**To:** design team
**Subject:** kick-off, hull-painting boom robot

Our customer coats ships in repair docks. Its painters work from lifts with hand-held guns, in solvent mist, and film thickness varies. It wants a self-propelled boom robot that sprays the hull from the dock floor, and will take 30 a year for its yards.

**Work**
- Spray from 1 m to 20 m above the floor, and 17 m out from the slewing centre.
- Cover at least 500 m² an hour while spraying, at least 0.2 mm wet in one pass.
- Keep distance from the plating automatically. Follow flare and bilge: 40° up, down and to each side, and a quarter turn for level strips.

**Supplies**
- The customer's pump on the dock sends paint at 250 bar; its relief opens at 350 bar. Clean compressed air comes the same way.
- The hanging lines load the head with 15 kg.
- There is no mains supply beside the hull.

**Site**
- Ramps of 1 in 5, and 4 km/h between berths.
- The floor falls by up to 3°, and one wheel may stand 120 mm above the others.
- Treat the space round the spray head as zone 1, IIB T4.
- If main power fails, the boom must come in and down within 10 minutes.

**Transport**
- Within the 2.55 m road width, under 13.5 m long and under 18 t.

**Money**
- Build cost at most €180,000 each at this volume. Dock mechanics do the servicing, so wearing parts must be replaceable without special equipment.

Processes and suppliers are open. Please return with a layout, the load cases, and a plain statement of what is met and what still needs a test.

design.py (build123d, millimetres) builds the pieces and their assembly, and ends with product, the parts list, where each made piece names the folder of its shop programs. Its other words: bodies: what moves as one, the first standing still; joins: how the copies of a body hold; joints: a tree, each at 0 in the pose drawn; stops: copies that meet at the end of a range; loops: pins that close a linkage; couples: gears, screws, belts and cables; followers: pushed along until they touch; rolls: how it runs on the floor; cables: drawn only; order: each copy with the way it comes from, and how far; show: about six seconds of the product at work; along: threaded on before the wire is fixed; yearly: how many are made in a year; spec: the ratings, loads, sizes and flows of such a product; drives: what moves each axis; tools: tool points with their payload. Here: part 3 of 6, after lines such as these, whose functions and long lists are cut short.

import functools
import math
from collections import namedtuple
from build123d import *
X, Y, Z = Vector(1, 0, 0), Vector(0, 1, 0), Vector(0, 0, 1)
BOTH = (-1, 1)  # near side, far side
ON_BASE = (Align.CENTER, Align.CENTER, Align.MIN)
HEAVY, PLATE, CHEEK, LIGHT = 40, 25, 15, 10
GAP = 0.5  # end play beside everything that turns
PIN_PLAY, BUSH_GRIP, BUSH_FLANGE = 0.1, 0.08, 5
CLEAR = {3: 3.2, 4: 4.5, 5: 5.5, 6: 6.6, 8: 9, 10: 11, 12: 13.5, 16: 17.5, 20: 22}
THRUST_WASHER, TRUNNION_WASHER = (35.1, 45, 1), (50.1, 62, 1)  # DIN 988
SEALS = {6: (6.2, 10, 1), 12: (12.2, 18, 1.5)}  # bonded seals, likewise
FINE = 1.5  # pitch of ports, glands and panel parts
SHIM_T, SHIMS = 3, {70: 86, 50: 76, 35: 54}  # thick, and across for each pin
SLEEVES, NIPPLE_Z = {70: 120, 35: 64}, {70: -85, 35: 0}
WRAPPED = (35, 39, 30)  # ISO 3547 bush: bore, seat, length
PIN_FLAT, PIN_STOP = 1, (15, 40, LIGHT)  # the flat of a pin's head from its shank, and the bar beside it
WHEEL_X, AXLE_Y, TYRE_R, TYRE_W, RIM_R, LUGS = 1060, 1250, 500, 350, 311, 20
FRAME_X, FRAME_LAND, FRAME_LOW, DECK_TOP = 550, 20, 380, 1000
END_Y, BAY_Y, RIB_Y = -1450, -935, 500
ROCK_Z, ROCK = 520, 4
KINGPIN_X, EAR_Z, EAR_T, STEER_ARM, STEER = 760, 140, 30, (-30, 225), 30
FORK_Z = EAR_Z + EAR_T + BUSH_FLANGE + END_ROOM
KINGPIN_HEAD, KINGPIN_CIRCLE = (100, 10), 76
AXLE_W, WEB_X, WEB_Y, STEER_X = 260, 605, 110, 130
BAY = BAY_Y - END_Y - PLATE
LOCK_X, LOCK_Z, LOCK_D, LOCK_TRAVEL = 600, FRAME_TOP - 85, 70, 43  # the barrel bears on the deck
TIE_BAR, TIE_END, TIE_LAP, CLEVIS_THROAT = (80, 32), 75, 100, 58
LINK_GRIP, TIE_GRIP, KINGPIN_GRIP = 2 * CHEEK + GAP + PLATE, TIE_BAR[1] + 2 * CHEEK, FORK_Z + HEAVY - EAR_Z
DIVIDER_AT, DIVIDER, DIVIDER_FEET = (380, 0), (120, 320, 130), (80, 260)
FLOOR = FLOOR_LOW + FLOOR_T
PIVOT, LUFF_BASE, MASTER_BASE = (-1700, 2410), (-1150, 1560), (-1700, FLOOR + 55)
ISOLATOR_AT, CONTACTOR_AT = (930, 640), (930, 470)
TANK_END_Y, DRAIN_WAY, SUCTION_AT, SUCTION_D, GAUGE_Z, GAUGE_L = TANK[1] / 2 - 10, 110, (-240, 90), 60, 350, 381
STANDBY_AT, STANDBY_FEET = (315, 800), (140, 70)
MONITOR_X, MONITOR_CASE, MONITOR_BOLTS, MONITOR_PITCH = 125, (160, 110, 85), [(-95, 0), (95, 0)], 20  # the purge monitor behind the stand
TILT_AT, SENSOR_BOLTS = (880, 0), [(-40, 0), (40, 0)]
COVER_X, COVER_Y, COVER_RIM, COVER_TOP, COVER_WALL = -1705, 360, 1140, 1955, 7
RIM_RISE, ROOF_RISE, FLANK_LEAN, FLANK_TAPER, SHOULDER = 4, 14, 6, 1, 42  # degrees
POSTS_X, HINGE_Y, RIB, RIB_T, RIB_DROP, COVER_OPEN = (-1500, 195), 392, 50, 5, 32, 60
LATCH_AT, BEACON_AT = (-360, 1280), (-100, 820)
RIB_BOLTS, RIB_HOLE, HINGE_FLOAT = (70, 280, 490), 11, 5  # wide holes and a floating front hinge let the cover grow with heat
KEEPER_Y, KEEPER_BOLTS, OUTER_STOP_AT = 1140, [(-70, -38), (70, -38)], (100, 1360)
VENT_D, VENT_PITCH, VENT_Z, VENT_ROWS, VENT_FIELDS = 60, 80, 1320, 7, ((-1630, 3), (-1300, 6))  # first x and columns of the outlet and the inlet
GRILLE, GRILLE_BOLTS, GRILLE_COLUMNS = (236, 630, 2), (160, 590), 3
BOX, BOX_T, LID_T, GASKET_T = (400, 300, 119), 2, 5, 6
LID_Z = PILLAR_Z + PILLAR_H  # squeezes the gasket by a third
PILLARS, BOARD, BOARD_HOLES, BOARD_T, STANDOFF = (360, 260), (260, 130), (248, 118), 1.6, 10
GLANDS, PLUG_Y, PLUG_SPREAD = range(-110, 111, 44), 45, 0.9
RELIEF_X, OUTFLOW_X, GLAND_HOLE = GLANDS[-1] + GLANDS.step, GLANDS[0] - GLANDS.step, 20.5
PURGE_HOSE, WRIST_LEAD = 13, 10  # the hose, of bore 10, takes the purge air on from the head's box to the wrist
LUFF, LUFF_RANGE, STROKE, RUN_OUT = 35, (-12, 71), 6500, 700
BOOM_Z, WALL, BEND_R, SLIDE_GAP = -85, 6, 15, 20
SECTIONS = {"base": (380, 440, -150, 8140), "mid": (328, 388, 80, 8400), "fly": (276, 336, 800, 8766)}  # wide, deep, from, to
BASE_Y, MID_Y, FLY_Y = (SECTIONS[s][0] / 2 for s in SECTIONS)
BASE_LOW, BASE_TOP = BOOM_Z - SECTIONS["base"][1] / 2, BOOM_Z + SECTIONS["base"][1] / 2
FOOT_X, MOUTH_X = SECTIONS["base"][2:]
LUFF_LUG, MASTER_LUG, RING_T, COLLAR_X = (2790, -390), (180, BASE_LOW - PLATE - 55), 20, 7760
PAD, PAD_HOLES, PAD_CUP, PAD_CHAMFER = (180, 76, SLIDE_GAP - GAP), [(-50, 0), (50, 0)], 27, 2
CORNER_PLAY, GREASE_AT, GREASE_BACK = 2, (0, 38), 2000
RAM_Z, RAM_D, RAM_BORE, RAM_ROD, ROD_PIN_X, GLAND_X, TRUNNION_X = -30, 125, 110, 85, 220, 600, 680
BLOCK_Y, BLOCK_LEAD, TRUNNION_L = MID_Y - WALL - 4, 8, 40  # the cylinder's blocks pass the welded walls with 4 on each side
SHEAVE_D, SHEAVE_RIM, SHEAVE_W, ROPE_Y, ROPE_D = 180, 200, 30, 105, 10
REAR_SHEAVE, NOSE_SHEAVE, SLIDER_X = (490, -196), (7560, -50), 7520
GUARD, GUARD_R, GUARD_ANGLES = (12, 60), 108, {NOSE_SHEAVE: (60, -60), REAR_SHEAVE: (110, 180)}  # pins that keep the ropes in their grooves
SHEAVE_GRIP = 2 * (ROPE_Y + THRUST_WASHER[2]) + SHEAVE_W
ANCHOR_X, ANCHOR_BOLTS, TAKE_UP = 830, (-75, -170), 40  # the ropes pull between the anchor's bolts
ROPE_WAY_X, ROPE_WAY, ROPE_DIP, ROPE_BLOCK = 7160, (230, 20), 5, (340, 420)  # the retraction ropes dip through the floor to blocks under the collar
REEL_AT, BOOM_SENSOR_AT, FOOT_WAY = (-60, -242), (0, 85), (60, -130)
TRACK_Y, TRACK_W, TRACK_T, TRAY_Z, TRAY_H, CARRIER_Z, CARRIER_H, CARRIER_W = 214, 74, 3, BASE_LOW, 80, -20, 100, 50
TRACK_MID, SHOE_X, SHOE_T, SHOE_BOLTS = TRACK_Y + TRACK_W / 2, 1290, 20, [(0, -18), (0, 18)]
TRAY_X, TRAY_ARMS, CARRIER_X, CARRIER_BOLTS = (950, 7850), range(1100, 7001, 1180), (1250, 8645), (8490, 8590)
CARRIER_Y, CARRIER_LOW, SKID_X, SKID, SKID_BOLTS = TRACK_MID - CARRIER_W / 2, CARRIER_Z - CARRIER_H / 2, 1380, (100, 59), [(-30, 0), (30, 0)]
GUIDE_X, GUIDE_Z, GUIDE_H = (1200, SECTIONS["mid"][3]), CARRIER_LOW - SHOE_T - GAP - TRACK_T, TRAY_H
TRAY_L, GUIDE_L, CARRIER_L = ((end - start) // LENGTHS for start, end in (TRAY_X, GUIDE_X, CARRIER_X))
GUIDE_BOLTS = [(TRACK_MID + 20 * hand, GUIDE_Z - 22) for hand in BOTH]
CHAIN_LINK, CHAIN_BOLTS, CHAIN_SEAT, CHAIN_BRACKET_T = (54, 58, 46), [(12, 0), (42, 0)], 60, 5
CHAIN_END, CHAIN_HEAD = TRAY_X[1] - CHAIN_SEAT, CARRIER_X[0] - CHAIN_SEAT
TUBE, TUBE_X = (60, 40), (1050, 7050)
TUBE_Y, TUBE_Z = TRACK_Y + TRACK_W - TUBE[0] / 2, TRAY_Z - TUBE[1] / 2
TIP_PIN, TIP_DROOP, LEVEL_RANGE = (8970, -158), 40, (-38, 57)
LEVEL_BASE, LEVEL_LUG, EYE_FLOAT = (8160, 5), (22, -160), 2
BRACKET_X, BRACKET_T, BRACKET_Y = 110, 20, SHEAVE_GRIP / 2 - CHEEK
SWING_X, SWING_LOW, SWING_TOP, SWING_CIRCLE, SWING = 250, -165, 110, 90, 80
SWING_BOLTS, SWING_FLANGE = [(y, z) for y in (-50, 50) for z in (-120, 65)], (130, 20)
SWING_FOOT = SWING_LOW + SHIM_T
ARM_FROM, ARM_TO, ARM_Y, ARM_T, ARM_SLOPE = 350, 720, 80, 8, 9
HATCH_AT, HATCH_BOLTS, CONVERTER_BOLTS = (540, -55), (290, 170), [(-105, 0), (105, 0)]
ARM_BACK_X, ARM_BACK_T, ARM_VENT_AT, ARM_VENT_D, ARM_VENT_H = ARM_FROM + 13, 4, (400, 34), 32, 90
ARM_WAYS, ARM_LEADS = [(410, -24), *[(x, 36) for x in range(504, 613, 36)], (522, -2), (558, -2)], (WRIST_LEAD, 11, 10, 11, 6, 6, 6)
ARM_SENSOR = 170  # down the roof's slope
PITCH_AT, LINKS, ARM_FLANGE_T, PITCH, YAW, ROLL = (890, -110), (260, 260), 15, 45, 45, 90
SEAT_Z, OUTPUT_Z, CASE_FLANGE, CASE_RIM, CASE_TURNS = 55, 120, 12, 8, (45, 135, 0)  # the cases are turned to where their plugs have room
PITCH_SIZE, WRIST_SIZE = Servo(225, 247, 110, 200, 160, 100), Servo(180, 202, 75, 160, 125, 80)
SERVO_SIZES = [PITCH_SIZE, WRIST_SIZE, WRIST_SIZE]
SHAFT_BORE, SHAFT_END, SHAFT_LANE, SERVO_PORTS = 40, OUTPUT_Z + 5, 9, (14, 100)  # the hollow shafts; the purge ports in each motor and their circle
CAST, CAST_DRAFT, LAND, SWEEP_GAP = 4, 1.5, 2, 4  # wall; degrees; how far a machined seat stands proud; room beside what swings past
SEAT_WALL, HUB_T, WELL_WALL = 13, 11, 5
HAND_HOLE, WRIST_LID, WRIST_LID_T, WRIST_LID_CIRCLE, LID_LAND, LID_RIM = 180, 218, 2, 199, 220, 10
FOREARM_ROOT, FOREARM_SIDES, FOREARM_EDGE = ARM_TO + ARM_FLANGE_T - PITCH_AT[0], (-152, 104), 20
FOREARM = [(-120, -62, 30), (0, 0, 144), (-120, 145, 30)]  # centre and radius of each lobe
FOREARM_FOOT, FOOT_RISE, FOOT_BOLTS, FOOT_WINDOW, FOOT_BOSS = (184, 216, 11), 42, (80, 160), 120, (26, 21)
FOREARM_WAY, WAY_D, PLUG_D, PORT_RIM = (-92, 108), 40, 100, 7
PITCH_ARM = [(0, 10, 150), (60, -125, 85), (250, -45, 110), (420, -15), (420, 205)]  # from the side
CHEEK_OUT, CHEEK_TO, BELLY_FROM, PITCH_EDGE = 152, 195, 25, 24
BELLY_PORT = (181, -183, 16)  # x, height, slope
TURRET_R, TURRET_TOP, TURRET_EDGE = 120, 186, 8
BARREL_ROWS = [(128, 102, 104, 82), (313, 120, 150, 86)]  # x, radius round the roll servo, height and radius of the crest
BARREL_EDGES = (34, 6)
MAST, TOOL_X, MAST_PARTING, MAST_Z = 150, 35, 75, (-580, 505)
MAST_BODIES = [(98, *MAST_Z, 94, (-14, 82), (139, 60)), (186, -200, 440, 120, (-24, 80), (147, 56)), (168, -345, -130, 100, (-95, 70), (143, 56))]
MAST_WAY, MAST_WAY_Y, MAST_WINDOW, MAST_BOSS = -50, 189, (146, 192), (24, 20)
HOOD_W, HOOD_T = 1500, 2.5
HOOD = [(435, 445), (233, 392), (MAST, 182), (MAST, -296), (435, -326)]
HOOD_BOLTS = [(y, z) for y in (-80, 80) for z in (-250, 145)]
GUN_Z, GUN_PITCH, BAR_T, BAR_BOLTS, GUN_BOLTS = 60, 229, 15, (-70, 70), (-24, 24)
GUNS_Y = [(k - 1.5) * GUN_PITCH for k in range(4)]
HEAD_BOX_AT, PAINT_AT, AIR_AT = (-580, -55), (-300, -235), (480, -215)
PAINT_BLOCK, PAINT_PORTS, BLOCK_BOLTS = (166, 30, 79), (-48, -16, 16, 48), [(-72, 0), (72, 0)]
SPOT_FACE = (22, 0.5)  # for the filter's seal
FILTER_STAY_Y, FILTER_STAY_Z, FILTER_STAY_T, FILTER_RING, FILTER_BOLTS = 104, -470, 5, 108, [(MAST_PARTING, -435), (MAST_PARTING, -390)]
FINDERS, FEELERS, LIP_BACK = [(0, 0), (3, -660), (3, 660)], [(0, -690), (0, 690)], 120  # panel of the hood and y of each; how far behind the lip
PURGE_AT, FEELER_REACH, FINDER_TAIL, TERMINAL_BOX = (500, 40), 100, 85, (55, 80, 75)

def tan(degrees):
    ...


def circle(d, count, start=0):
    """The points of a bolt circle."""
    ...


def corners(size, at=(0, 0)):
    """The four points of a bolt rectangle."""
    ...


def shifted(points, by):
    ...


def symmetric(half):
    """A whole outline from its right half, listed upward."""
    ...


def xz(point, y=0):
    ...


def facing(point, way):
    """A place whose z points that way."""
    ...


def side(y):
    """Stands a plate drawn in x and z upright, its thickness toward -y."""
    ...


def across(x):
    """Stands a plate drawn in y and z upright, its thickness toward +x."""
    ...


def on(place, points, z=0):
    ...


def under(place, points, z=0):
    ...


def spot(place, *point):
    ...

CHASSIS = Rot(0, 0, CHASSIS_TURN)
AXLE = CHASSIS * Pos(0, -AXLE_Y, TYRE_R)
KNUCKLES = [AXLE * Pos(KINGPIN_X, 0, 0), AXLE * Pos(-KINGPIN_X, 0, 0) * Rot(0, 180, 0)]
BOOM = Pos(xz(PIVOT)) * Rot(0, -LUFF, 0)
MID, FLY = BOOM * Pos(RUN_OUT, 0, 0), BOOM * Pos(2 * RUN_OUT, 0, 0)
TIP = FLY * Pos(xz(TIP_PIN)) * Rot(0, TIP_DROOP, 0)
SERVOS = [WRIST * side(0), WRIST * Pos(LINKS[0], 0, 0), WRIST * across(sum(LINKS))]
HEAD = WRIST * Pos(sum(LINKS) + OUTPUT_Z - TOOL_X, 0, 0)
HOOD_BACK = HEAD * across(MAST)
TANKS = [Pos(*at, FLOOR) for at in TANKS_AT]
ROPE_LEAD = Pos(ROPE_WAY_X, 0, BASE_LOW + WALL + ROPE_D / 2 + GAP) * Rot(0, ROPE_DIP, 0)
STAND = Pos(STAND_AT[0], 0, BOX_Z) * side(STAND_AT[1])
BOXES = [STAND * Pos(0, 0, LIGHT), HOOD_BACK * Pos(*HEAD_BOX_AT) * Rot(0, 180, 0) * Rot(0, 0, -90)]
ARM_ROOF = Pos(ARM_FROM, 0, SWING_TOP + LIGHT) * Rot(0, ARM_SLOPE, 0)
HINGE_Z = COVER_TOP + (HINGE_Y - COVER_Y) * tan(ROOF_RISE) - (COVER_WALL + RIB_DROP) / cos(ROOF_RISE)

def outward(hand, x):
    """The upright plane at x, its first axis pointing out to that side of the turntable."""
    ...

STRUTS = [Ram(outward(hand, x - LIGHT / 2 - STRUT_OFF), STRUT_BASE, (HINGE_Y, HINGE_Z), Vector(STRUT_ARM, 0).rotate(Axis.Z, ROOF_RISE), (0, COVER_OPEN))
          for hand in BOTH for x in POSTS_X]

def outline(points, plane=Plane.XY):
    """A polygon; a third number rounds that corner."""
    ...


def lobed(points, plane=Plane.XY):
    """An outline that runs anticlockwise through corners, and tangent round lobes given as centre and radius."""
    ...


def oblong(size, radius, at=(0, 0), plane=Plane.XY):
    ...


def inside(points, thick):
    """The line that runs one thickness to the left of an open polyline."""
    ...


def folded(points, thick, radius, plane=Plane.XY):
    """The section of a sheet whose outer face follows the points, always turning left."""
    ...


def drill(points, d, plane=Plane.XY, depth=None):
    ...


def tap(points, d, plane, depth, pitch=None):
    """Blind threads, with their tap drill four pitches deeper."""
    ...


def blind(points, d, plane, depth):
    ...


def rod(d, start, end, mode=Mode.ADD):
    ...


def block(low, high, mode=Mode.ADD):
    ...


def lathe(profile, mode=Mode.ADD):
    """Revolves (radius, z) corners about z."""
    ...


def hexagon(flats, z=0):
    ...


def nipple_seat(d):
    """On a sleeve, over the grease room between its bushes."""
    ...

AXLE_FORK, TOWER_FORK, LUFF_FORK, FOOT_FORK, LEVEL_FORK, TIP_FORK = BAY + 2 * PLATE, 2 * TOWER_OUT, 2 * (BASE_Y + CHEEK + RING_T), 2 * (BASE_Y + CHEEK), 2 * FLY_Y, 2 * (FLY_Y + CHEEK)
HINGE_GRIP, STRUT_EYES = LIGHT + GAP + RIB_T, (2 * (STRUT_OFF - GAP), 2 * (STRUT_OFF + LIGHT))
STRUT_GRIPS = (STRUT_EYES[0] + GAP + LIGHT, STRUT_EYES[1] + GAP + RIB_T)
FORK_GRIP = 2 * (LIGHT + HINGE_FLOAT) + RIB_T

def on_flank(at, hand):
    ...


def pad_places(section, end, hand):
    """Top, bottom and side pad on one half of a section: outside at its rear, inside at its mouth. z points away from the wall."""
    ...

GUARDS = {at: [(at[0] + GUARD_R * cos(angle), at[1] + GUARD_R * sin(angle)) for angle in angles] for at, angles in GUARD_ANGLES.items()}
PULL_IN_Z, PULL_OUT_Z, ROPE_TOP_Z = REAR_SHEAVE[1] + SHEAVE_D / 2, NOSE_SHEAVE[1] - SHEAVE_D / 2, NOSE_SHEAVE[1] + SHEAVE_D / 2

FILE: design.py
def make_sheave():
    r, seat, half, groove = SHEAVE_RIM / 2, WRAPPED[1] / 2, SHEAVE_W / 2, 5.5
    with BuildPart() as sheave:
        lathe([(seat, -half), (r - 1, -half), (r, 1 - half), (r, half - 1), (r - 1, half), (seat, half)])
        revolve(lobed([(r + 1, -groove), (r + 1, groove), (SHEAVE_D / 2, 0, groove)], Plane.XZ), Axis.Z, mode=Mode.SUBTRACT)
    return sheave.part


def make_rope_guard():
    with BuildPart() as dowel:
        Cylinder(GUARD[0] / 2, GUARD[1], align=ON_BASE)
        chamfer(dowel.edges().filter_by(GeomType.CIRCLE), 0.5)
    return dowel.part


TRUNNION_Y = MID_Y + TRUNNION_WASHER[2]


def make_trunnion():
    """It bottoms in the cylinder's block; shim rings fill the gap between its head and the wall."""
    r = (50 - PIN_PLAY) / 2
    with BuildPart() as stub:
        lathe([(0, 6), (30, 6), (31, 5), (31, 0), (r, 0), (r, 1 - TRUNNION_L), (r - 1, -TRUNNION_L), (0, -TRUNNION_L)])
        Hole(CLEAR[16] / 2)
    return stub.part


def cross_block(x, long, low, high):
    """A block of the telescope cylinder across the middle section, with lead-ins."""
    with BuildSketch(Plane.XY.offset(low)) as plan:
        with Locations((x, 0)):
            Rectangle(long, 2 * BLOCK_Y)
        chamfer(plan.vertices(), BLOCK_LEAD)
    extrude(plan.sketch, high - low)


def make_telescope_barrel():
    lug = ROPE_Y - SHEAVE_W / 2 - GAP
    sole = BOOM_Z - SECTIONS["fly"][1] / 2 + WALL + SLIDE_GAP
    with BuildPart() as barrel:
        rod(RAM_D, (GLAND_X, 0, RAM_Z), (SLIDER_X - 100, 0, RAM_Z))
        cross_block(TRUNNION_X, 90, RAM_Z - 45, RAM_Z + 45)
        extrude(lobed([(*REAR_SHEAVE, 36), (TRUNNION_X + 45, -150), (TRUNNION_X + 45, RAM_Z - 44), *[(*at, 16) for at in GUARDS[REAR_SHEAVE]]], Plane.XZ), lug, both=True)
        block((SLIDER_X - 100, -lug, sole), (SLIDER_X + 120, lug, RAM_Z + 90))
        block((SLIDER_X - 75, -45, sole + WALL), (SLIDER_X + 120, 45, RAM_Z + 90), Mode.SUBTRACT)
        rod(RAM_ROD + 0.2, (GLAND_X, 0, RAM_Z), (GLAND_X + 100, 0, RAM_Z), Mode.SUBTRACT)
        rod(RAM_BORE, (GLAND_X + 100, 0, RAM_Z), (GLAND_X + 200 + STROKE, 0, RAM_Z), Mode.SUBTRACT)
        drill([REAR_SHEAVE, NOSE_SHEAVE], 35, Plane.XZ)
        drill(shifted(PAD_HOLES, (SLIDER_X, 0)), CLEAR[10], Plane.XY.offset(sole), 2 * WALL)
        for hand in BOTH:
            drill([(TRUNNION_X, RAM_Z)], 50, Plane.XZ.offset(hand * TRUNNION_Y), TRUNNION_L)
            drill([(TRUNNION_X, RAM_Z)], 16, Plane.XZ.offset(hand * TRUNNION_Y), TRUNNION_L + 34)
            drill(GUARDS[NOSE_SHEAVE] + GUARDS[REAR_SHEAVE], GUARD[0], Plane.XZ.offset(hand * lug), GUARD[1] / 2)
    return barrel.part


def make_telescope_rod():
    piston = GLAND_X + 100 + STROKE
    with BuildPart() as stem:
        cross_block(ROD_PIN_X, 110, RAM_Z - 55, ROPE_TOP_Z + 20)
        rod(RAM_ROD, (ROD_PIN_X, 0, RAM_Z), (piston, 0, RAM_Z))
        rod(RAM_BORE - 0.2, (piston, 0, RAM_Z), (piston + 100, 0, RAM_Z))
        drill([(ROD_PIN_X, RAM_Z)], 50, Plane.XZ)
        drill([(hand * ROPE_Y, ROPE_TOP_Z) for hand in BOTH], 12.2, Plane.YZ.offset(ROD_PIN_X + 55), 110)
    return stem.part


def trough(length, high):
    extrude(folded([(0, high), (0, 0), (TRACK_W, 0), (TRACK_W, high)], TRACK_T, 4, Plane.YZ), length)


def make_chain_tray():
    with BuildPart() as tray:
        trough(TRAY_L, TRAY_H)
        drill(shifted(CHAIN_BOLTS, (TRAY_L - CHAIN_SEAT, TRACK_W / 2)), CLEAR[6])
    return tray.part

def make_chain_guide():
    """Goes with the middle section. The hose carrier slides in it all the way, and behind the carrier it bears the chain's upper run."""
    with BuildPart() as guide:
        trough(GUIDE_L, GUIDE_H)
        drill(shifted(SHOE_BOLTS, (SHOE_X - GUIDE_X[0], TRACK_W / 2)), CLEAR[8])
    return guide.part


def make_chain_end():
    long, wide, high = CHAIN_LINK
    with BuildPart() as link:
        block((0, -wide / 2, 0), (long, wide / 2, high))
        block((0, 3 - wide / 2, 8), (long, wide / 2 - 3, high), Mode.SUBTRACT)
        drill(CHAIN_BOLTS, 6)
    return link.part


def make_chain_bracket():
    """Under the carrier's tail. It holds the moving end link flat, so that the pins of both end links lie across the boom."""
    with BuildPart() as bracket:
        extrude(oblong((2 * CHAIN_SEAT, CHAIN_LINK[1]), 5, (CHAIN_SEAT, 0)), CHAIN_BRACKET_T)
        drill(CHAIN_BOLTS, CLEAR[6])
    return bracket.part


def make_hose_tube():
    """Takes the eight lines up the boom under the tray, out of the chain's way."""
    start, long = Plane.YZ.offset(TUBE_X[0]), TUBE_X[1] - TUBE_X[0]
    with BuildPart() as tube:
        extrude(oblong(TUBE, 2 * TRACK_T, plane=start), long)
        extrude(oblong([size - 2 * TRACK_T for size in TUBE], TRACK_T, plane=start), long, mode=Mode.SUBTRACT)
    return tube.part


def make_tray_arm():
    seat, tip = TUBE_Y - TUBE[0] / 2, TUBE_Y + TUBE[0] / 2
    with BuildPart() as arm:
        extrude(outline([(20, -15), (BASE_Y, -TUBE[1] - 25), (tip, -TUBE[1] - 15), (tip, -TUBE[1]), (seat, -TUBE[1], TRACK_T), (seat, 0), (20, 0)]), CHEEK)
    return arm.part


def make_hose_carrier():
    z = CARRIER_H / 2
    with BuildPart() as carrier:
        extrude(folded([(CARRIER_W, z), (0, z), (0, -z), (CARRIER_W, -z)], TRACK_T, 4, Plane.YZ), CARRIER_L)
        drill([(CARRIER_L + x - CARRIER_X[1], 0) for x in CARRIER_BOLTS], CLEAR[10], Plane.XZ)
        drill(shifted(SKID_BOLTS, (SKID_X - CARRIER_X[0], CARRIER_W / 2)), CLEAR[8], Plane.XY.offset(-z), 2 * TRACK_T)
    return carrier.part


def make_carrier_shoe():
    """Carries the tail of the chain guide on the tray's rims, with a tongue between them. It never leaves the tray."""
    rim, tongue, half = TRAY_Z + TRAY_H + GAP - GUIDE_Z, TRACK_W / 2 - TRACK_T - 1, TRACK_W / 2 + 2
    with BuildPart() as shoe:
        extrude(outline(symmetric([(tongue, rim - 18, 5), (tongue, rim), (half, rim), (half, 0)])), SHOE_T)
        for _, y in SHOE_BOLTS:
            tap([(0, 0)], 8, Plane(facing((y, 0, SHOE_T / 2), Y)), 21)
    return shoe.part


def make_carrier_skid():
    with BuildPart() as skid:
        extrude(oblong(SKID, 10), SHOE_T)
        drill(SKID_BOLTS, 8)
    return skid.part


def yoke(wide, floor, radius, thick):
    """A plate at the guide's mouth, with a notch so wide down to that floor."""
    low, top = GUIDE_Z - 42, GUIDE_Z + GUIDE_H
    with BuildPart() as plate:
        extrude(oblong((TRACK_W + 30, top - low), 5, (TRACK_MID, (top + low) / 2)), thick)
        extrude(oblong((wide, 2 * GUIDE_H), radius, (TRACK_MID, floor + GUIDE_H)), thick, mode=Mode.SUBTRACT)
        drill(GUIDE_BOLTS, CLEAR[8])
    return plate.part


def make_guide_flange():
    return yoke(TRACK_W, GUIDE_Z, TRACK_T + 4, LIGHT)


def make_guide_liner():
    return yoke(CARRIER_W + 2, CARRIER_LOW - GAP, 1, SHOE_T)


def make_carrier_rest():
    with BuildPart() as rest:
        extrude(outline([(MID_Y, GUIDE_Z - 120), (TRACK_Y + TRACK_W, GUIDE_Z - 42), (TRACK_Y + TRACK_W, GUIDE_Z), (MID_Y, GUIDE_Z)]), LIGHT)
        drill(GUIDE_BOLTS, CLEAR[8])
    return rest.part


def make_carrier_spacer():
    with BuildPart() as spacer:
        Cylinder(20, CARRIER_Y - FLY_Y - CHEEK, align=ON_BASE)
        Hole(CLEAR[10] / 2)
    return spacer.part


# Arm
def make_bracket_side():
    front = BRACKET_X + BRACKET_T + 15
    with BuildPart() as plate:
        extrude(lobed([(*LEVEL_LUG, 55), (front, -220), (front, 150), (20, 125, 25), (0, 0, 60)]), CHEEK)
        Hole(SLEEVES[35] / 2 + 0.2)
        drill([LEVEL_LUG], 35)
    return plate.part


def make_bracket_face():
    with BuildPart() as plate:
        extrude(outline(symmetric([(BRACKET_Y, -200), (BRACKET_Y, 135)])), BRACKET_T)
        drill(SWING_BOLTS, CLEAR[16])
    return plate.part


def make_swing_housing():
    foot = BRACKET_X + BRACKET_T - SWING_X
    with BuildPart() as housing:
        rod(150, Z * (SWING_FOOT + SWING_FLANGE[1]), Z * (SWING_TOP - SWING_FLANGE[1]))
        block((foot, -70, SWING_FOOT + 22), (-20, 70, SWING_TOP - 22))
        Hole(40.1)
        drill(SWING_BOLTS, 16, Plane.YZ.offset(foot), 30)
    return housing.part


def make_swing_shaft():
    r, low, high = SWING_FLANGE[0] / 2, SWING_FOOT + SWING_FLANGE[1] - 0.2, SWING_TOP - SWING_FLANGE[1] + 0.2
    with BuildPart() as shaft:
        lathe([(0, SWING_FOOT), (r, SWING_FOOT), (r, low), (40, low), (40, high), (r, high), (r, SWING_TOP), (0, SWING_TOP)])
        rims = shaft.edges().filter_by(GeomType.CIRCLE).sort_by(Axis.Z)
        chamfer([rims[0], rims[-1]], 2)
        for z in (SWING_FOOT, SWING_TOP):
            drill(circle(SWING_CIRCLE, 6), 10, Plane.XY.offset(z), 18)
    return shaft.part


def make_swing_shim():
    """Picked from 1 to 6 thick to fill the gap under the actuator, once the arm hangs on its upper flange."""
    with BuildPart() as shim:
        Cylinder(SWING_FLANGE[0] / 2, SHIM_T, align=ON_BASE)
        drill(circle(SWING_CIRCLE, 6), CLEAR[10])
    return shim.part


def arm_plan(z):
    return lobed([(ARM_TO, -ARM_Y - 10), (ARM_TO, ARM_Y + 10), (SWING_X, 0, ARM_Y + 10)], Plane.XY.offset(z))


ROOF_LINE = [(ARM_TO, SWING_TOP + LIGHT - (ARM_TO - ARM_FROM) * tan(ARM_SLOPE)), (ARM_FROM, SWING_TOP + LIGHT), (0, SWING_TOP + LIGHT)]


def make_arm_floor():
    with BuildPart() as plate:
        extrude(arm_plan(0), LIGHT)
        drill(shifted(circle(SWING_CIRCLE, 6), (SWING_X, 0)), CLEAR[10])
        drill(ARM_WAYS, 20)
        drill([ARM_VENT_AT], ARM_VENT_D)
    return plate.part


def make_arm_roof():
    with BuildPart() as plate:
        extrude(folded(ROOF_LINE, LIGHT, 25, Plane.XZ), ARM_Y + 10, both=True)
        extrude(arm_plan(0), 2 * SWING_TOP, mode=Mode.INTERSECT)
        drill(shifted(circle(SWING_CIRCLE, 6), (SWING_X, 0)), CLEAR[10])
        drill(shifted(SENSOR_BOLTS, (ARM_SENSOR, 0)), 6, Plane(ARM_ROOF))
    return plate.part


def arm_wall():
    (x0, z0), (x1, z1), _ = inside(ROOF_LINE, LIGHT)
    top = [(x, z0 + (x - x0) * (z1 - z0) / (x1 - x0)) for x in (ARM_TO, ARM_FROM + 5)]
    return outline([(ARM_FROM + 5, SWING_LOW), (ARM_TO, SWING_LOW), *top])


def make_arm_near_wall():
    with BuildPart() as wall:
        extrude(arm_wall(), ARM_T)
        extrude(oblong((HATCH_BOLTS[0] - 30, HATCH_BOLTS[1] - 40), 20, HATCH_AT), ARM_T, mode=Mode.SUBTRACT)
        drill(corners(HATCH_BOLTS, HATCH_AT), 6)
    return wall.part


def make_arm_far_wall():
    with BuildPart() as wall:
        extrude(arm_wall(), ARM_T)
        drill(shifted(CONVERTER_BOLTS, HATCH_AT), 6)
    return wall.part


def make_arm_back():
    """Shuts the arm behind the converter. All seams of the arm are welded tight, so that it holds the purge air."""
    roof = (ARM_ROOF * Pos(0, 0, -LIGHT)).position
    with BuildPart() as back:
        extrude(outline(symmetric([(ARM_Y - ARM_T, SWING_LOW), (ARM_Y - ARM_T, roof.Z - (ARM_BACK_X + ARM_BACK_T - roof.X) * tan(ARM_SLOPE))])), ARM_BACK_T)
    return back.part


def make_arm_hatch():
    """Set on a bead of sealant."""
    with BuildPart() as hatch:
        extrude(oblong((HATCH_BOLTS[0] + 24, HATCH_BOLTS[1] + 24), 10), LID_T)
        drill(corners(HATCH_BOLTS), CLEAR[6])
    return hatch.part


def make_arm_flange():
    with BuildPart() as flange:
        extrude(outline(symmetric([(ARM_Y + 25, -205, 15), (ARM_Y + 25, 72, 15)])), ARM_FLANGE_T)
        drill([(0, PITCH_AT[1] + FOOT_RISE)], FOOT_WINDOW)
        drill(corners(FOOT_BOLTS, (0, PITCH_AT[1] + FOOT_RISE)), CLEAR[12])
    return flange.part


def case_bolts(size):
    return circle(size.case_circle, 6, 30)


def tool_bolts(size):
    return circle(size.tool_circle, 6, 30)


def well_d(size):
    """The room round a servo's flange."""
    return size.case_circle + 2 * (CASE_RIM + SWEEP_GAP)


def disc(place, d, low, high, mode=Mode.ADD):
    rod(d, spot(place, 0, 0, low), spot(place, 0, 0, high), mode)


def servo_seat(place, size, mouth):
    """A well from that mouth down to the face and bore that a servo's case sits in."""
    disc(place, well_d(size) + 2 * WELL_WALL, SEAT_Z - SEAT_WALL, mouth - CAST + 1)
    disc(place, well_d(size), SEAT_Z, mouth + 1, Mode.SUBTRACT)
    disc(place, size.seat, SEAT_Z - SEAT_WALL, SEAT_Z, Mode.SUBTRACT)


def lid_seat(place):
    disc(place, LID_LAND, -LID_RIM, 0)
    disc(place, HAND_HOLE, -LID_RIM, 0, Mode.SUBTRACT)


def wrist_holes(k):
    """Threads for the lid and the servo of a wrist casting, and holes for the flange that carries it."""
    drill(WRIST_LID_BOLTS, 6, Plane(LID_SEATS[k]), LID_RIM)
    drill(case_bolts(SERVO_SIZES[k]), 8, Plane(SERVO_SEATS[k] * Rot(0, 0, CASE_TURNS[k])).offset(SEAT_Z), SEAT_WALL)
    if k:
        drill(tool_bolts(SERVO_SIZES[k - 1]), CLEAR[10], Plane.XY.offset(OUTPUT_Z), HUB_T)


def lobes(points, grow, plane=Plane.XY):
    return lobed([(*p[:2], p[2] + grow) if len(p) == 3 else (p[0], p[1] + grow * math.copysign(1, p[1])) for p in points], plane)


# In forearm, pitch arm and link arm
LID_SEATS = [Pos(0, 0, FOREARM_SIDES[0] - LAND) * Rot(180, 0, 0), Pos(0, 0, CHEEK_OUT + LAND), Pos(0, 0, TURRET_TOP + LAND)]
SERVO_SEATS = [Location(), Pos(LINKS[0], 0, 0) * Rot(-90, 0, 0), across(LINKS[1])]
FOOT_SEAT = Location(Plane(origin=(FOREARM_ROOT, FOOT_RISE, 0), x_dir=Z, z_dir=-X))
BELLY_SEAT = facing((*BELLY_PORT[:2], 0), -Y.rotate(Axis.Z, BELLY_PORT[2]))
WRIST_LID_BOLTS, CHEEK_IN, PITCH_TOP = circle(WRIST_LID_CIRCLE, 6, 30), FOREARM_SIDES[1] + SWEEP_GAP, OUTPUT_Z + LAND - SWEEP_GAP


def forearm_body(wall=0):
    with BuildPart() as body:
        for hand, depth in zip(BOTH, FOREARM_SIDES):
            extrude(lobes(FOREARM, -wall), depth - hand * wall, taper=CAST_DRAFT)
        for end, radius in ((0, FOREARM_EDGE - wall), (-1, 3)):
            fillet(body.faces().sort_by(Axis.Z)[end].edges(), radius)
    return body.part


@functools.cache
def forearm_casting():
    with BuildPart() as forearm:
        add(forearm_body())
        add(forearm_body(CAST), mode=Mode.SUBTRACT)
        extrude(oblong(FOREARM_FOOT, 20, plane=Plane(FOOT_SEAT)), -FOREARM_FOOT[2])
        for place in on(FOOT_SEAT, corners(FOOT_BOLTS)):
            disc(place, FOOT_BOSS[0], -FOOT_BOSS[1], -CAST)
        drill([(0, 0)], FOOT_WINDOW, Plane(FOOT_SEAT), FOREARM_FOOT[2] + 1)
        servo_seat(SERVO_SEATS[0], PITCH_SIZE, FOREARM_SIDES[1])
        lid_seat(LID_SEATS[0])
    return forearm.part


def make_forearm():
    with BuildPart() as forearm:
        add(forearm_casting())
        wrist_holes(0)
        tap(corners(FOOT_BOLTS), 12, Plane(FOOT_SEAT), FOOT_BOSS[1])
        drill([FOREARM_WAY], GLAND_HOLE, Plane.XY.offset(FOREARM_SIDES[0]), CAST)
    return forearm.part


@functools.cache
def pitch_arm_hull(wall=0):
    """Deep at the hub, its belly rising to a nose that is round in plan."""
    plan = [(-200, wall - CHEEK_OUT), (LINKS[0] / 2, TURRET_R - CHEEK_OUT, TURRET_R - wall), (LINKS[0], 0, TURRET_R - wall), (-200, TURRET_R - wall)]
    with BuildPart() as hull:
        extrude(lobes(PITCH_ARM, -wall), CHEEK_OUT + 10, both=True, taper=CAST_DRAFT)
        extrude(lobed(plan, Plane(Rot(-90, 0, 0))), 300, both=True, mode=Mode.INTERSECT)
        fillet(hull.edges(Select.NEW), PITCH_EDGE - wall)
    return hull.part


def pitch_arm_body(wall=0):
    """The hull less the room that forearm and link arm sweep. Its near cheek reaches past the forearm to the hub."""
    top, cheek = PITCH_TOP - wall, CHEEK_TO - wall
    with BuildPart() as body:
        add(pitch_arm_hull(wall))
        with BuildSketch(Plane.XY.offset(CHEEK_IN + wall)):
            add(outline([(-300, -300), (BELLY_FROM + wall, -300), (BELLY_FROM + wall, top), (500, top), (500, 300), (-300, 300)]))
            for hand in BOTH:
                add(lobes(FOREARM, SWEEP_GAP + wall), rotation=hand * PITCH)
        extrude(amount=-300, mode=Mode.SUBTRACT)
        extrude(outline([(cheek, top, 20 + wall), (500, top), (500, 300), (0, 300), (0, 195 - wall), (cheek - 35, 182 - wall, 50 - wall)]), 300, mode=Mode.SUBTRACT)
        disc(BELLY_SEAT, PLUG_D + 2 * (PORT_RIM - wall), -20, -wall)
    return body.part


@functools.cache
def pitch_arm_casting():
    hub, room = Location(), PITCH_SIZE.flange + 2 * SWEEP_GAP
    with BuildPart() as arm:
        add(pitch_arm_body())
        add(pitch_arm_body(CAST), mode=Mode.SUBTRACT)
        disc(hub, room + 2 * WELL_WALL, CHEEK_IN, CHEEK_OUT)
        disc(hub, room, CHEEK_IN, OUTPUT_Z, Mode.SUBTRACT)
        disc(hub, room, OUTPUT_Z + HUB_T, CHEEK_OUT, Mode.SUBTRACT)
        lid_seat(LID_SEATS[1])
        block((0, -25, OUTPUT_Z + HUB_T), (LINKS[0] / 2, 25, CHEEK_OUT - CAST), Mode.SUBTRACT)  # for the cable
        disc(hub, PITCH_SIZE.pilot, OUTPUT_Z, OUTPUT_Z + HUB_T, Mode.SUBTRACT)
        servo_seat(SERVO_SEATS[1], WRIST_SIZE, PITCH_TOP)
        drill([(0, 0)], PLUG_D, Plane(BELLY_SEAT), CAST)
    return arm.part


def make_pitch_arm():
    with BuildPart() as arm:
        add(pitch_arm_casting())
        wrist_holes(1)
    return arm.part


def link_arm_body(wall=0):
    """A turret on the yaw servo, and a barrel round the roll servo whose crest rises toward the head."""
    floor = OUTPUT_Z + (HUB_T if wall else LAND)
    with BuildPart() as turret:
        extrude(lobes([(0, 0, TURRET_R), (BARREL_ROWS[0][0] + 70, 0, 66)], -wall, Plane.XY.offset(floor)), TURRET_TOP - wall - floor)
        fillet(turret.faces().sort_by(Axis.Z)[-1].edges(), TURRET_EDGE - wall)
    with BuildPart() as body:
        loft([lobes([(0, 0, r), (0, high, crest)], -wall, Plane.YZ.offset(x - hand * wall)) for hand, (x, r, high, crest) in zip(BOTH, BARREL_ROWS)])
        for end, radius in zip((0, -1), BARREL_EDGES):
            fillet(body.faces().sort_by(Axis.X)[end].edges(), radius - wall)
        add(turret.part)
    return body.part


@functools.cache
def link_arm_casting():
    with BuildPart() as arm:
        add(link_arm_body())
        add(link_arm_body(CAST), mode=Mode.SUBTRACT)
        disc(Location(), WRIST_SIZE.flange + 2 * LAND, OUTPUT_Z, OUTPUT_Z + HUB_T)
        disc(Location(), WRIST_SIZE.pilot, OUTPUT_Z, OUTPUT_Z + HUB_T, Mode.SUBTRACT)
        disc(SERVO_SEATS[2], well_d(WRIST_SIZE), SEAT_Z - SEAT_WALL, SEAT_Z)
        disc(SERVO_SEATS[2], WRIST_SIZE.seat, SEAT_Z - SEAT_WALL, SEAT_Z, Mode.SUBTRACT)
        lid_seat(LID_SEATS[2])
    return arm.part


def make_link_arm():
    with BuildPart() as arm:
        add(link_arm_casting())
        wrist_holes(2)
    return arm.part


def make_wrist_lid():
    """Set on a bead of sealant."""
    with BuildPart() as lid:
        Cylinder(WRIST_LID / 2, WRIST_LID_T, align=ON_BASE)
        drill(WRIST_LID_BOLTS, CLEAR[6])
    return lid.part


def make_blind_grommet(hole):
    r = hole / 2
    with BuildPart() as grommet:
        lathe([(r - 4, -CAST - 3), (r + 2, -CAST - 3), (r + 2, -CAST), (r, -CAST), (r, 0), (r + 5, 0), (r + 5, 3, 2), (0, 3), (0, 0), (r - 4, 0)])
    return grommet.part


def make_shaft_plug():
    """Shuts the roll servo's hollow shaft round the wrist cable and the purge hose."""
    with BuildPart() as plug:
        lathe([(0, -30), (SHAFT_BORE / 2 - 1, -30), (SHAFT_BORE / 2 + 0.2, -28), (SHAFT_BORE / 2 + 0.2, 0), (24, 0), (24, 4), (0, 4)])
        drill([(0, -SHAFT_LANE)], WRIST_LEAD)
        drill([(0, SHAFT_LANE)], PURGE_HOSE)
    return plug.part


def make_servo_case(size):
    r, face, back, rim = (size.seat - PIN_PLAY) / 2, SEAT_Z, size.back, size.case_circle / 2 + CASE_RIM
    with BuildPart() as case:
        lathe([(25.1, -back), (r - 8, -back), (r - 4, 4 - back), (r - 4, 20), (r, 24), (r, face), (rim, face), (rim, face + CASE_FLANGE), (25.1, face + CASE_FLANGE)])
        drill(case_bolts(size), CLEAR[8])
        drill(circle(SERVO_PORTS[1], 6), SERVO_PORTS[0], Plane.XY.offset(-back), 20)  # purge air reaches driver, brake, encoder and winding
        block((-r, r - 23, -back), (r, r, -28), Mode.SUBTRACT)
        for hand in BOTH:  # keyed sockets, in and out
            rod(22, (hand * 15, r - 25, -50), (hand * 15, r - 7, -50))
    return case.part


def make_servo_output(size):
    low, pilot, back, r = SEAT_Z + CASE_FLANGE + 0.2, (size.pilot - PIN_PLAY) / 2, size.back, size.flange / 2
    with BuildPart() as output:
        lathe([(SHAFT_BORE / 2, -back), (25, -back), (25, low), (r, low), (r, OUTPUT_Z), (pilot, OUTPUT_Z), (pilot, SHAFT_END - 1), (pilot - 1, SHAFT_END), (SHAFT_BORE / 2, SHAFT_END)])
        drill(tool_bolts(size), 10, Plane.XY.offset(OUTPUT_Z), 20)
    return output.part


# Head
MAST_ENDS = [facing((MAST_PARTING, 0, z + hand * LAND), Z * hand) for hand, z in zip(BOTH, MAST_Z)]
MAST_PORTS = [facing((MAST_PARTING, hand * MAST_WAY_Y, MAST_WAY), Y * hand) for hand in BOTH]
MAST_BOLTS, STAY_SEATS = HOOD_BOLTS + [(y, GUN_Z) for y in BAR_BOLTS], on(side(-FILTER_STAY_Y), FILTER_BOLTS)


def mast_lobe(half, low, high, corner, back, front, wall):
    with BuildPart() as lobe:
        widest = oblong((2 * (half - wall), high - low - 2 * wall), corner - wall, (0, (low + high) / 2), Plane.YZ.offset(MAST_PARTING))
        for hand, (x, edge) in zip(BOTH, (back, front)):
            extrude(widest, x - hand * wall - MAST_PARTING, taper=CAST_DRAFT)
            fillet(lobe.faces().sort_by(Axis.X, reverse=hand > 0)[0].edges(), edge - wall)
    return lobe.part


@functools.cache
def mast_body(wall=0):
    """A round-ended column that passes through a broad chest and a pod."""
    lumps = [mast_lobe(*row, wall) for row in MAST_BODIES]
    with BuildPart() as body:
        for lump in lumps:
            add(lump)
        for place in MAST_ENDS + MAST_PORTS:
            disc(place, WAY_D + 2 * (PORT_RIM - wall), -30, -wall)
    return body.part


def mast_well(wall=0):
    """The hollow in the mast's back that the roll servo's flanges stand in."""
    wide, floor, neck = well_d(WRIST_SIZE) / 2 + wall, TOOL_X + HUB_T * (wall > 0), TOOL_X + SEAT_Z + 2 * CASE_FLANGE - OUTPUT_Z + wall
    with BuildPart() as well:
        revolve(outline([(-100, 0), (floor, 0), (floor, WRIST_SIZE.flange / 2 + SWEEP_GAP), (neck, wide, 10), (-100, wide)]), Axis.X)
    return well.part


@functools.cache
def mast_room():
    with BuildPart() as room:
        add(mast_body(CAST))
        add(mast_well(WELL_WALL), mode=Mode.SUBTRACT)
        for place in on(across(MAST), MAST_BOLTS):
            disc(place, MAST_BOSS[0], -MAST_BOSS[1], 0, Mode.SUBTRACT)
        for place in STAY_SEATS:
            disc(place, MAST_BOSS[0], -MAST_BOSS[1], 0, Mode.SUBTRACT)
    return room.part


@functools.cache
def mast_skin():
    """With the lands that the hood and the filter's stay are bolted to."""
    with BuildPart() as skin:
        add(mast_body())
        for place, d in [(across(MAST), MAST_WINDOW[1]), *[(p, MAST_BOSS[0]) for p in on(across(MAST), MAST_BOLTS)]]:
            with Locations(place):
                Cone(d / 2 + 1, d / 2, MAST_BOSS[1] / 2, align=(Align.CENTER, Align.CENTER, Align.MAX))
        for place in STAY_SEATS:
            disc(place, MAST_BOSS[0], -MAST_BOSS[1], 0)
    return skin.part


@functools.cache
def mast_casting():
    with BuildPart() as mast:
        add(mast_skin())
        add([mast_room(), mast_well()], mode=Mode.SUBTRACT)
        disc(across(TOOL_X), WRIST_SIZE.pilot, 0, HUB_T, Mode.SUBTRACT)
        drill([(0, 0)], MAST_WINDOW[0], Plane.YZ.offset(MAST), 10)  # for the driver
        with Locations(*MAST_ENDS, *MAST_PORTS):
            Hole(WAY_D / 2, CAST + 1)
    return mast.part


def make_mast():
    with BuildPart() as mast:
        add(mast_casting())
        drill(tool_bolts(WRIST_SIZE), CLEAR[10], Plane.YZ.offset(TOOL_X), HUB_T)
        drill(MAST_BOLTS, 8, Plane.YZ.offset(MAST), MAST_BOSS[1])
        drill(FILTER_BOLTS, 8, Plane.XZ.offset(FILTER_STAY_Y), MAST_BOSS[1])
    return mast.part


def finder_place(panel, y):
    """On the outside of a panel of the hood, near its lip, looking at the hull."""
    a, b = xz(HOOD[panel], y), xz(HOOD[panel + 1], y)
    lip, root = (a, b) if a.X > b.X else (b, a)
    ahead, normal = (lip - root).normalized(), Y.cross(b - a).normalized()
    return Location(Plane(origin=lip - ahead * LIP_BACK, x_dir=ahead.cross(normal), z_dir=normal))


def make_hood():
    back = Plane.YZ.offset(MAST)
    with BuildPart() as hood:
        extrude(folded(HOOD, HOOD_T, 5, Plane.XZ), HOOD_W / 2 - HOOD_T, both=True)
        drill(HOOD_BOLTS + [(y, GUN_Z) for y in BAR_BOLTS] + shifted(BLOCK_BOLTS, PAINT_AT) + shifted(BLOCK_BOLTS, AIR_AT), CLEAR[8], back, 5)
        drill(corners(PILLARS[::-1], HEAD_BOX_AT), CLEAR[6], back, 5)
        drill(shifted([(y, 0) for y in PAINT_PORTS], PAINT_AT), 22, back, 5)
        drill([AIR_AT], 60, back, 5)
        drill(shifted(SENSOR_BOLTS, PURGE_AT), CLEAR[6], back, 5)
        for finder in FINDERS + FEELERS:
            drill(SENSOR_BOLTS, CLEAR[6], Plane(finder_place(*finder)), 5)
    return hood.part


def make_hood_end():
    with BuildPart() as end:
        extrude(outline([HOOD[0], *[(*p, 5 + HOOD_T) for p in HOOD[1:-1]], HOOD[-1]]), HOOD_T)
    return end.part


def make_gun_bar():
    with BuildPart() as bar:
        Box(3 * GUN_PITCH + 100, 50, BAR_T, align=ON_BASE)
        drill([(y, 0) for y in BAR_BOLTS], CLEAR[8])
        drill([(y + u, 0) for y in GUNS_Y for u in GUN_BOLTS], 6)
    return bar.part


def make_spray_gun():
    with BuildPart() as gun:
        extrude(oblong((64, 46), 4), 10)
        extrude(oblong((34, 46), 4), 90)
        lathe([(0, 90), (15, 90), (15, 115), (9, 120), (9, 135), (0, 135)])
        extrude(outline([(-9, 118), (9, 118), (28, 155), (22, 155), (0, 128), (-22, 155), (-28, 155)], Plane.YZ.rotated((0, 0, 8))), 6, both=True)  # tip guard, turned so that the fans pass each other
        drill([(u, 0) for u in GUN_BOLTS], CLEAR[6])
    return gun.part


GALLERY_Z = -62


def make_paint_manifold():
    long, wide, deep = PAINT_BLOCK
    with BuildPart() as manifold:
        block((-long / 2, -wide / 2, -deep), (long / 2, wide / 2, 0))
        inlet, end = Plane(facing((0, -wide / 2, GALLERY_Z), -Y)), Plane(facing((long / 2, 0, GALLERY_Z), X))
        blind([(0, 0)], 14 - FINE, end, long - 24)
        drill([(0, 0)], 14, end, 17)
        blind([(0, 0)], 12 - FINE, inlet, wide / 2 + 4.25)
        drill([(0, 0)], 12, inlet, wide / 2)
        drill([(0, 0)], SPOT_FACE[0], inlet, SPOT_FACE[1])
        blind([(x, 0) for x in PAINT_PORTS], 12 - FINE, Plane.XY, -GALLERY_Z)
        drill([(x, 0) for x in PAINT_PORTS], 12, Plane.XY, 15)
        tap(BLOCK_BOLTS, 8, Plane.XY, 17)
    return manifold.part


def make_hose_nipple():
    with BuildPart() as nipple:
        rod(12, Z * -12, Z * 26)
        extrude(hexagon(17), 10)
        Hole(2.5)
    return nipple.part


def make_gallery_plug():
    with BuildPart() as plug:
        rod(14, Z * -14, Z * 0)
        extrude(hexagon(19), 8)
    return plug.part


def make_paint_filter():
    with BuildPart() as bowl:
        lathe([(3, -12), (6, -12), (6, 0), (24, 0), (24, 35), (58, 40), (58, 95), (50, 100), (50, 270, 25), (10, 270), (10, 295), (3, 295)])
    return bowl.part


def make_filter_stay():
    """Takes the pull of the paint line off the filter's thread."""
    x, y = MAST + GALLERY_Z, PAINT_AT[0]
    with BuildPart() as stay:
        extrude(folded([(y - 70, FILTER_STAY_Z), (-FILTER_STAY_Y, FILTER_STAY_Z), (-FILTER_STAY_Y, FILTER_STAY_Z + 100)], FILTER_STAY_T, 10, Plane.YZ.offset(x)), 68, both=True)
        drill([(x, y)], FILTER_RING, Plane.XY.offset(FILTER_STAY_Z))
        drill(FILTER_BOLTS, CLEAR[8], Plane.XZ)
    return stay.part


def make_air_valves():
    with BuildPart() as island:
        block((-80, -45, -90), (80, 45, 0))
        for x in PAINT_PORTS:
            block((x - 15, 45, -75), (x + 15, 97, -15))  # one potted coil for each gun
        with Locations((-80, 0, -45)):  # their terminal box
            Box(*TERMINAL_BOX, align=(Align.MAX, Align.CENTER, Align.CENTER))
        rod(70, (0, -45, -50), (0, -190, -50))  # filter and regulator
        drill(BLOCK_BOLTS, 8, Plane.XY, 17)
    return island.part


# Where the repeated pieces sit
def cross_pin(frame, at, grip):
    """A pin across the machine, its head on the near side."""
    return frame * Pos(xz(at)) * side(-grip / 2)


AXLE_SLEEVE = CHASSIS * Pos(0, 0, ROCK_Z) * side(BAY_Y - BAY / 2)
TIP_SLEEVE = TIP * side(0) * Rot(0, 0, 180)
AXLE_PINS = [AXLE_SLEEVE * Pos(0, 0, AXLE_FORK / 2)]
KINGPINS = [k * Rot(turn, 0, 0) * Pos(0, 0, FORK_Z + HEAVY) for k, turns in zip(KNUCKLES, ((0, 180), (180, 0))) for turn in turns]
ARM_ENDS = [(hand * (KINGPIN_X + STEER_ARM[0]), STEER_ARM[1]) for hand in (1, -1)]
TIE_ROD = AXLE * Pos(0, STEER_ARM[1], THRUST_WASHER[2] + GAP - EAR_Z - TIE_BAR[1] / 2)
TIE_CHEEKS = [TIE_ROD * Rot(0, 0, turn) * Pos(ARM_ENDS[0][0], 0, z) for z in (TIE_BAR[1] / 2, -TIE_GRIP / 2) for turn in (0, 180)]
STEER_EYES, TIE_EYES = on(AXLE, [(STEER_X, STEER_ARM[1]), ARM_ENDS[0]], EAR_Z + EAR_T / 2), on(AXLE, ARM_ENDS, -EAR_Z - EAR_T / 2)
TIE_PINS = on(TIE_ROD, [(x, 0) for x, _ in ARM_ENDS], TIE_GRIP / 2)
LINK_PINS = [*[eye * Pos(0, 0, LINK_GRIP / 2) for eye in STEER_EYES], cross_pin(Location(), MASTER_BASE, LINK_GRIP), cross_pin(BOOM, MASTER_LUG, LINK_GRIP)]
BOOM_PINS = [cross_pin(Location(), at, TOWER_FORK) for at in (LUFF_BASE, PIVOT)]
LUFF_PINS = [cross_pin(BOOM, LUFF_LUG, LUFF_FORK)]
ROD_PINS = [cross_pin(BOOM, (ROD_PIN_X, RAM_Z), FOOT_FORK)]
CROSS_PINS = [cross_pin(frame, at, SHEAVE_GRIP) for frame, at in ((MID, NOSE_SHEAVE), (MID, REAR_SHEAVE), (TIP, LEVEL_LUG))]
LEVEL_PINS, TIP_PINS = [cross_pin(FLY, LEVEL_BASE, LEVEL_FORK)], [cross_pin(FLY, TIP_PIN, TIP_FORK)]

LOCKS = [CHASSIS * Pos(hand * LOCK_X, -AXLE_Y, LOCK_Z) * Rot(0, 0, 90 - 90 * hand) for hand in (1, -1)]
RIBS_X = [x + (LIGHT + RIB_T) / 2 + GAP for x in POSTS_X]
RIBS = [[outward(hand, x) * Pos(HINGE_Y, HINGE_Z) * Rot(0, 0, ROOF_RISE) for x in RIBS_X] for hand in BOTH]
RIB_SEATS = [[rib * facing((x, RIB_DROP + COVER_WALL, hand * RIB / 2), Y) for rib in ribs for x in RIB_BOLTS] for hand, ribs in zip(BOTH, RIBS)]
HINGES_X = [POSTS_X[0], *[RIBS_X[1] + hand * (FORK_GRIP - LIGHT) / 2 for hand in BOTH]]
HINGE_PINS, FORK_PINS = ([facing((x - LIGHT / 2, hand * HINGE_Y, HINGE_Z), -X) for hand in BOTH] for x in HINGES_X[:2])
LOWER_STRUT_PINS = [facing(s.barrel.position + X * (STRUT_GRIPS[0] - STRUT_EYES[0] / 2), X) for s in STRUTS]
UPPER_STRUT_PINS = [facing(s.rod.position - X * STRUT_EYES[1] / 2, -X) for s in STRUTS]
REAR_PADS = [*[frame * p for frame, s in ((FLY, "fly"), (MID, "mid")) for hand in BOTH for p in pad_places(s, "rear", hand)],
             MID * Pos(SLIDER_X, 0, BOOM_Z - SECTIONS["fly"][1] / 2 + WALL + SLIDE_GAP) * Rot(180, 0, 0)]
MOUTH_PADS = [frame * p for frame, s in ((MID, "mid"), (BOOM, "base")) for hand in BOTH for p in pad_places(s, "mouth", hand)]
PAD_SEATS = REAR_PADS + MOUTH_PADS
PAD_KINDS = ["Rear corner pad", "Flat pad", "Flat pad"] * 4 + ["Flat pad"] + ["Flat pad", "Mouth corner pad", "Flat pad"] * 4
PADS = [seat * Pos(0, 0, SHIM_T * (kind == "Flat pad")) for seat, kind in zip(PAD_SEATS, PAD_KINDS)]
ROPE_LEADS = [BOOM * Pos(0, hand * ROPE_Y) * ROPE_LEAD for hand in BOTH]
ROPE_ENDS = [*[frame * facing((x, hand * ROPE_Y, z), way) for frame, x, z, way in
               ((FLY, ANCHOR_X + PLATE, PULL_OUT_Z, X), (FLY, ANCHOR_X, PULL_IN_Z, -X), (BOOM, ROD_PIN_X + 55 + TAKE_UP, ROPE_TOP_Z, X)) for hand in BOTH],
             *[lead * facing(X * (ROPE_BLOCK[0] - TAKE_UP), -X) for lead in ROPE_LEADS]]
SHEAVE_SEATS = [MID * Pos(xz(at)) * side(hand * ROPE_Y) for at in (NOSE_SHEAVE, REAR_SHEAVE) for hand in BOTH]
SHEAVE_WASHERS = [p * Pos(0, 0, z) for p in CROSS_PINS[:2] for z in (-THRUST_WASHER[2], -SHEAVE_GRIP)]
ROPE_GUARDS = [MID * facing(xz(at, hand * (ROPE_Y - SHEAVE_W / 2 - GAP - GUARD[1] / 2)), Y * hand) for hand in BOTH for places in GUARDS.values() for at in places]
# The nuts at the foot even out the extension ropes on the bench; those under the collar, in the open, tension all four ropes
ROPE_NUTS = [*[BOOM * facing((ROD_PIN_X + 55 * end, hand * ROPE_Y, ROPE_TOP_Z), X * end) for end in (1, -1) for hand in BOTH],
             *[lead * facing(X * s, X * end) for s, end in zip(ROPE_BLOCK, BOTH) for lead in ROPE_LEADS]]
NIPPLES = [AXLE_SLEEVE * nipple_seat(70), BOOM * side(0) * nipple_seat(70), TIP_SLEEVE * nipple_seat(35), *[p * Pos(0, 0, KINGPIN_HEAD[1]) for p in KINGPINS],
           *[p for seat in MOUTH_PADS[1::3] for p in under(seat, [GREASE_AT], -WALL)]]
PIN_STOPS = [place * Pos(d / 2 + PIN_FLAT + GAP, 0) for d, pins in ((70, AXLE_PINS + BOOM_PINS + LUFF_PINS), (35, LEVEL_PINS + TIP_PINS)) for place in pins]
KEEPERS = [Pos(LATCH_AT[0], hand * KEEPER_Y, FLOOR) * Rot(0, 0, 90 - 90 * hand) for hand in BOTH]
SHOE, CARRIER_SKID, GUIDE_MOUTH = MID * Pos(SHOE_X, TRACK_MID, GUIDE_Z), FLY * Pos(SKID_X, TRACK_MID, CARRIER_LOW), MID * across(GUIDE_X[1])
CHAIN_ENDS = [BOOM * Pos(CHAIN_END, TRACK_MID, TRAY_Z + TRACK_T), FLY * Pos(CHAIN_HEAD, TRACK_MID, CARRIER_LOW)]
FLOW_DIVIDER, ISOLATOR, CONTACTOR = CHASSIS * Pos(*DIVIDER_AT, FRAME_LOW), Pos(*ISOLATOR_AT, FLOOR), Pos(*CONTACTOR_AT, FLOOR)
STANDBY, DRAINS = Pos(*STANDBY_AT, FLOOR), [tank * Rot(180, 0, 0) for tank in TANKS]
SUCTION = TANKS[1] * side(TANK_END_Y) * Pos(*SUCTION_AT) * Rot(0, 180, 0)
GAUGES = [tank * side(-TANK_END_Y) * Pos(0, GAUGE_Z) for tank in TANKS]
GRILLES = [on_flank((x + (i + (GRILLE_COLUMNS - 1) / 2) * VENT_PITCH, VENT_Z + (VENT_ROWS - 1) / 2 * VENT_PITCH), 1) for x, columns in VENT_FIELDS for i in range(0, columns, GRILLE_COLUMNS)]
GRILLE_SEATS = [p for grille in GRILLES for p in on(grille, corners(GRILLE_BOLTS))]
TRUNNIONS = [MID * facing((TRUNNION_X, hand * TRUNNION_Y, RAM_Z), Y * hand) for hand in BOTH]
FOOT, SADDLE = BOOM * across(FOOT_X - LIGHT), BOOM * Pos(MASTER_LUG[0], 0, BASE_LOW - PLATE)
REEL = FOOT * Pos(*REEL_AT) * Rot(180, 0, 0)
INCLINOMETERS = [Pos(*TILT_AT, FLOOR), FOOT * Pos(*BOOM_SENSOR_AT) * Rot(180, 0, 0), TIP * ARM_ROOF * Pos(ARM_SENSOR, 0, 0)]
RADIO, MONITOR = STAND * Rot(0, 180, 0), STAND * Pos(MONITOR_X, 0) * Rot(0, 180, 0) * Rot(0, 0, 90)
ARM_VENT, SHAFT_PLUG = TIP * Pos(*ARM_VENT_AT, SWING_LOW), SERVOS[2] * Pos(0, 0, SHAFT_END)
CONVERTER, HATCH = TIP * Pos(xz(HATCH_AT)) * side(ARM_Y - ARM_T), TIP * Pos(xz(HATCH_AT)) * side(-ARM_Y)
RANGEFINDERS = [HEAD * finder_place(*finder) for finder in FINDERS]
FEELER_SEATS, PURGE = [HEAD * finder_place(*feeler) for feeler in FEELERS], HOOD_BACK * Pos(*PURGE_AT) * Rot(0, 180, 0)
HOOD_UNITS = [*RANGEFINDERS, *FEELER_SEATS, PURGE]
GUNS = on(HOOD_BACK, [(y, GUN_Z) for y in GUNS_Y], HOOD_T + BAR_T)
PAINT, AIR = HOOD_BACK * Pos(*PAINT_AT), HOOD_BACK * Pos(*AIR_AT)
FILTER_SEAT = PAINT * facing((0, SPOT_FACE[1] - PAINT_BLOCK[1] / 2, GALLERY_Z), -Y)
FILTER = FILTER_SEAT * Pos(0, 0, SEALS[12][2])
LIDS = [box * Pos(0, 0, LID_Z) for box in BOXES]
BOX_GLANDS = [box * facing((x, -BOX[1] / 2, BOX[2] / 2), -Y) for box in BOXES for x in GLANDS]
RELIEF_VENTS, OUTFLOWS = ([box * facing((x, -BOX[1] / 2, BOX[2] / 2), -Y) for box in BOXES] for x in (RELIEF_X, OUTFLOW_X))
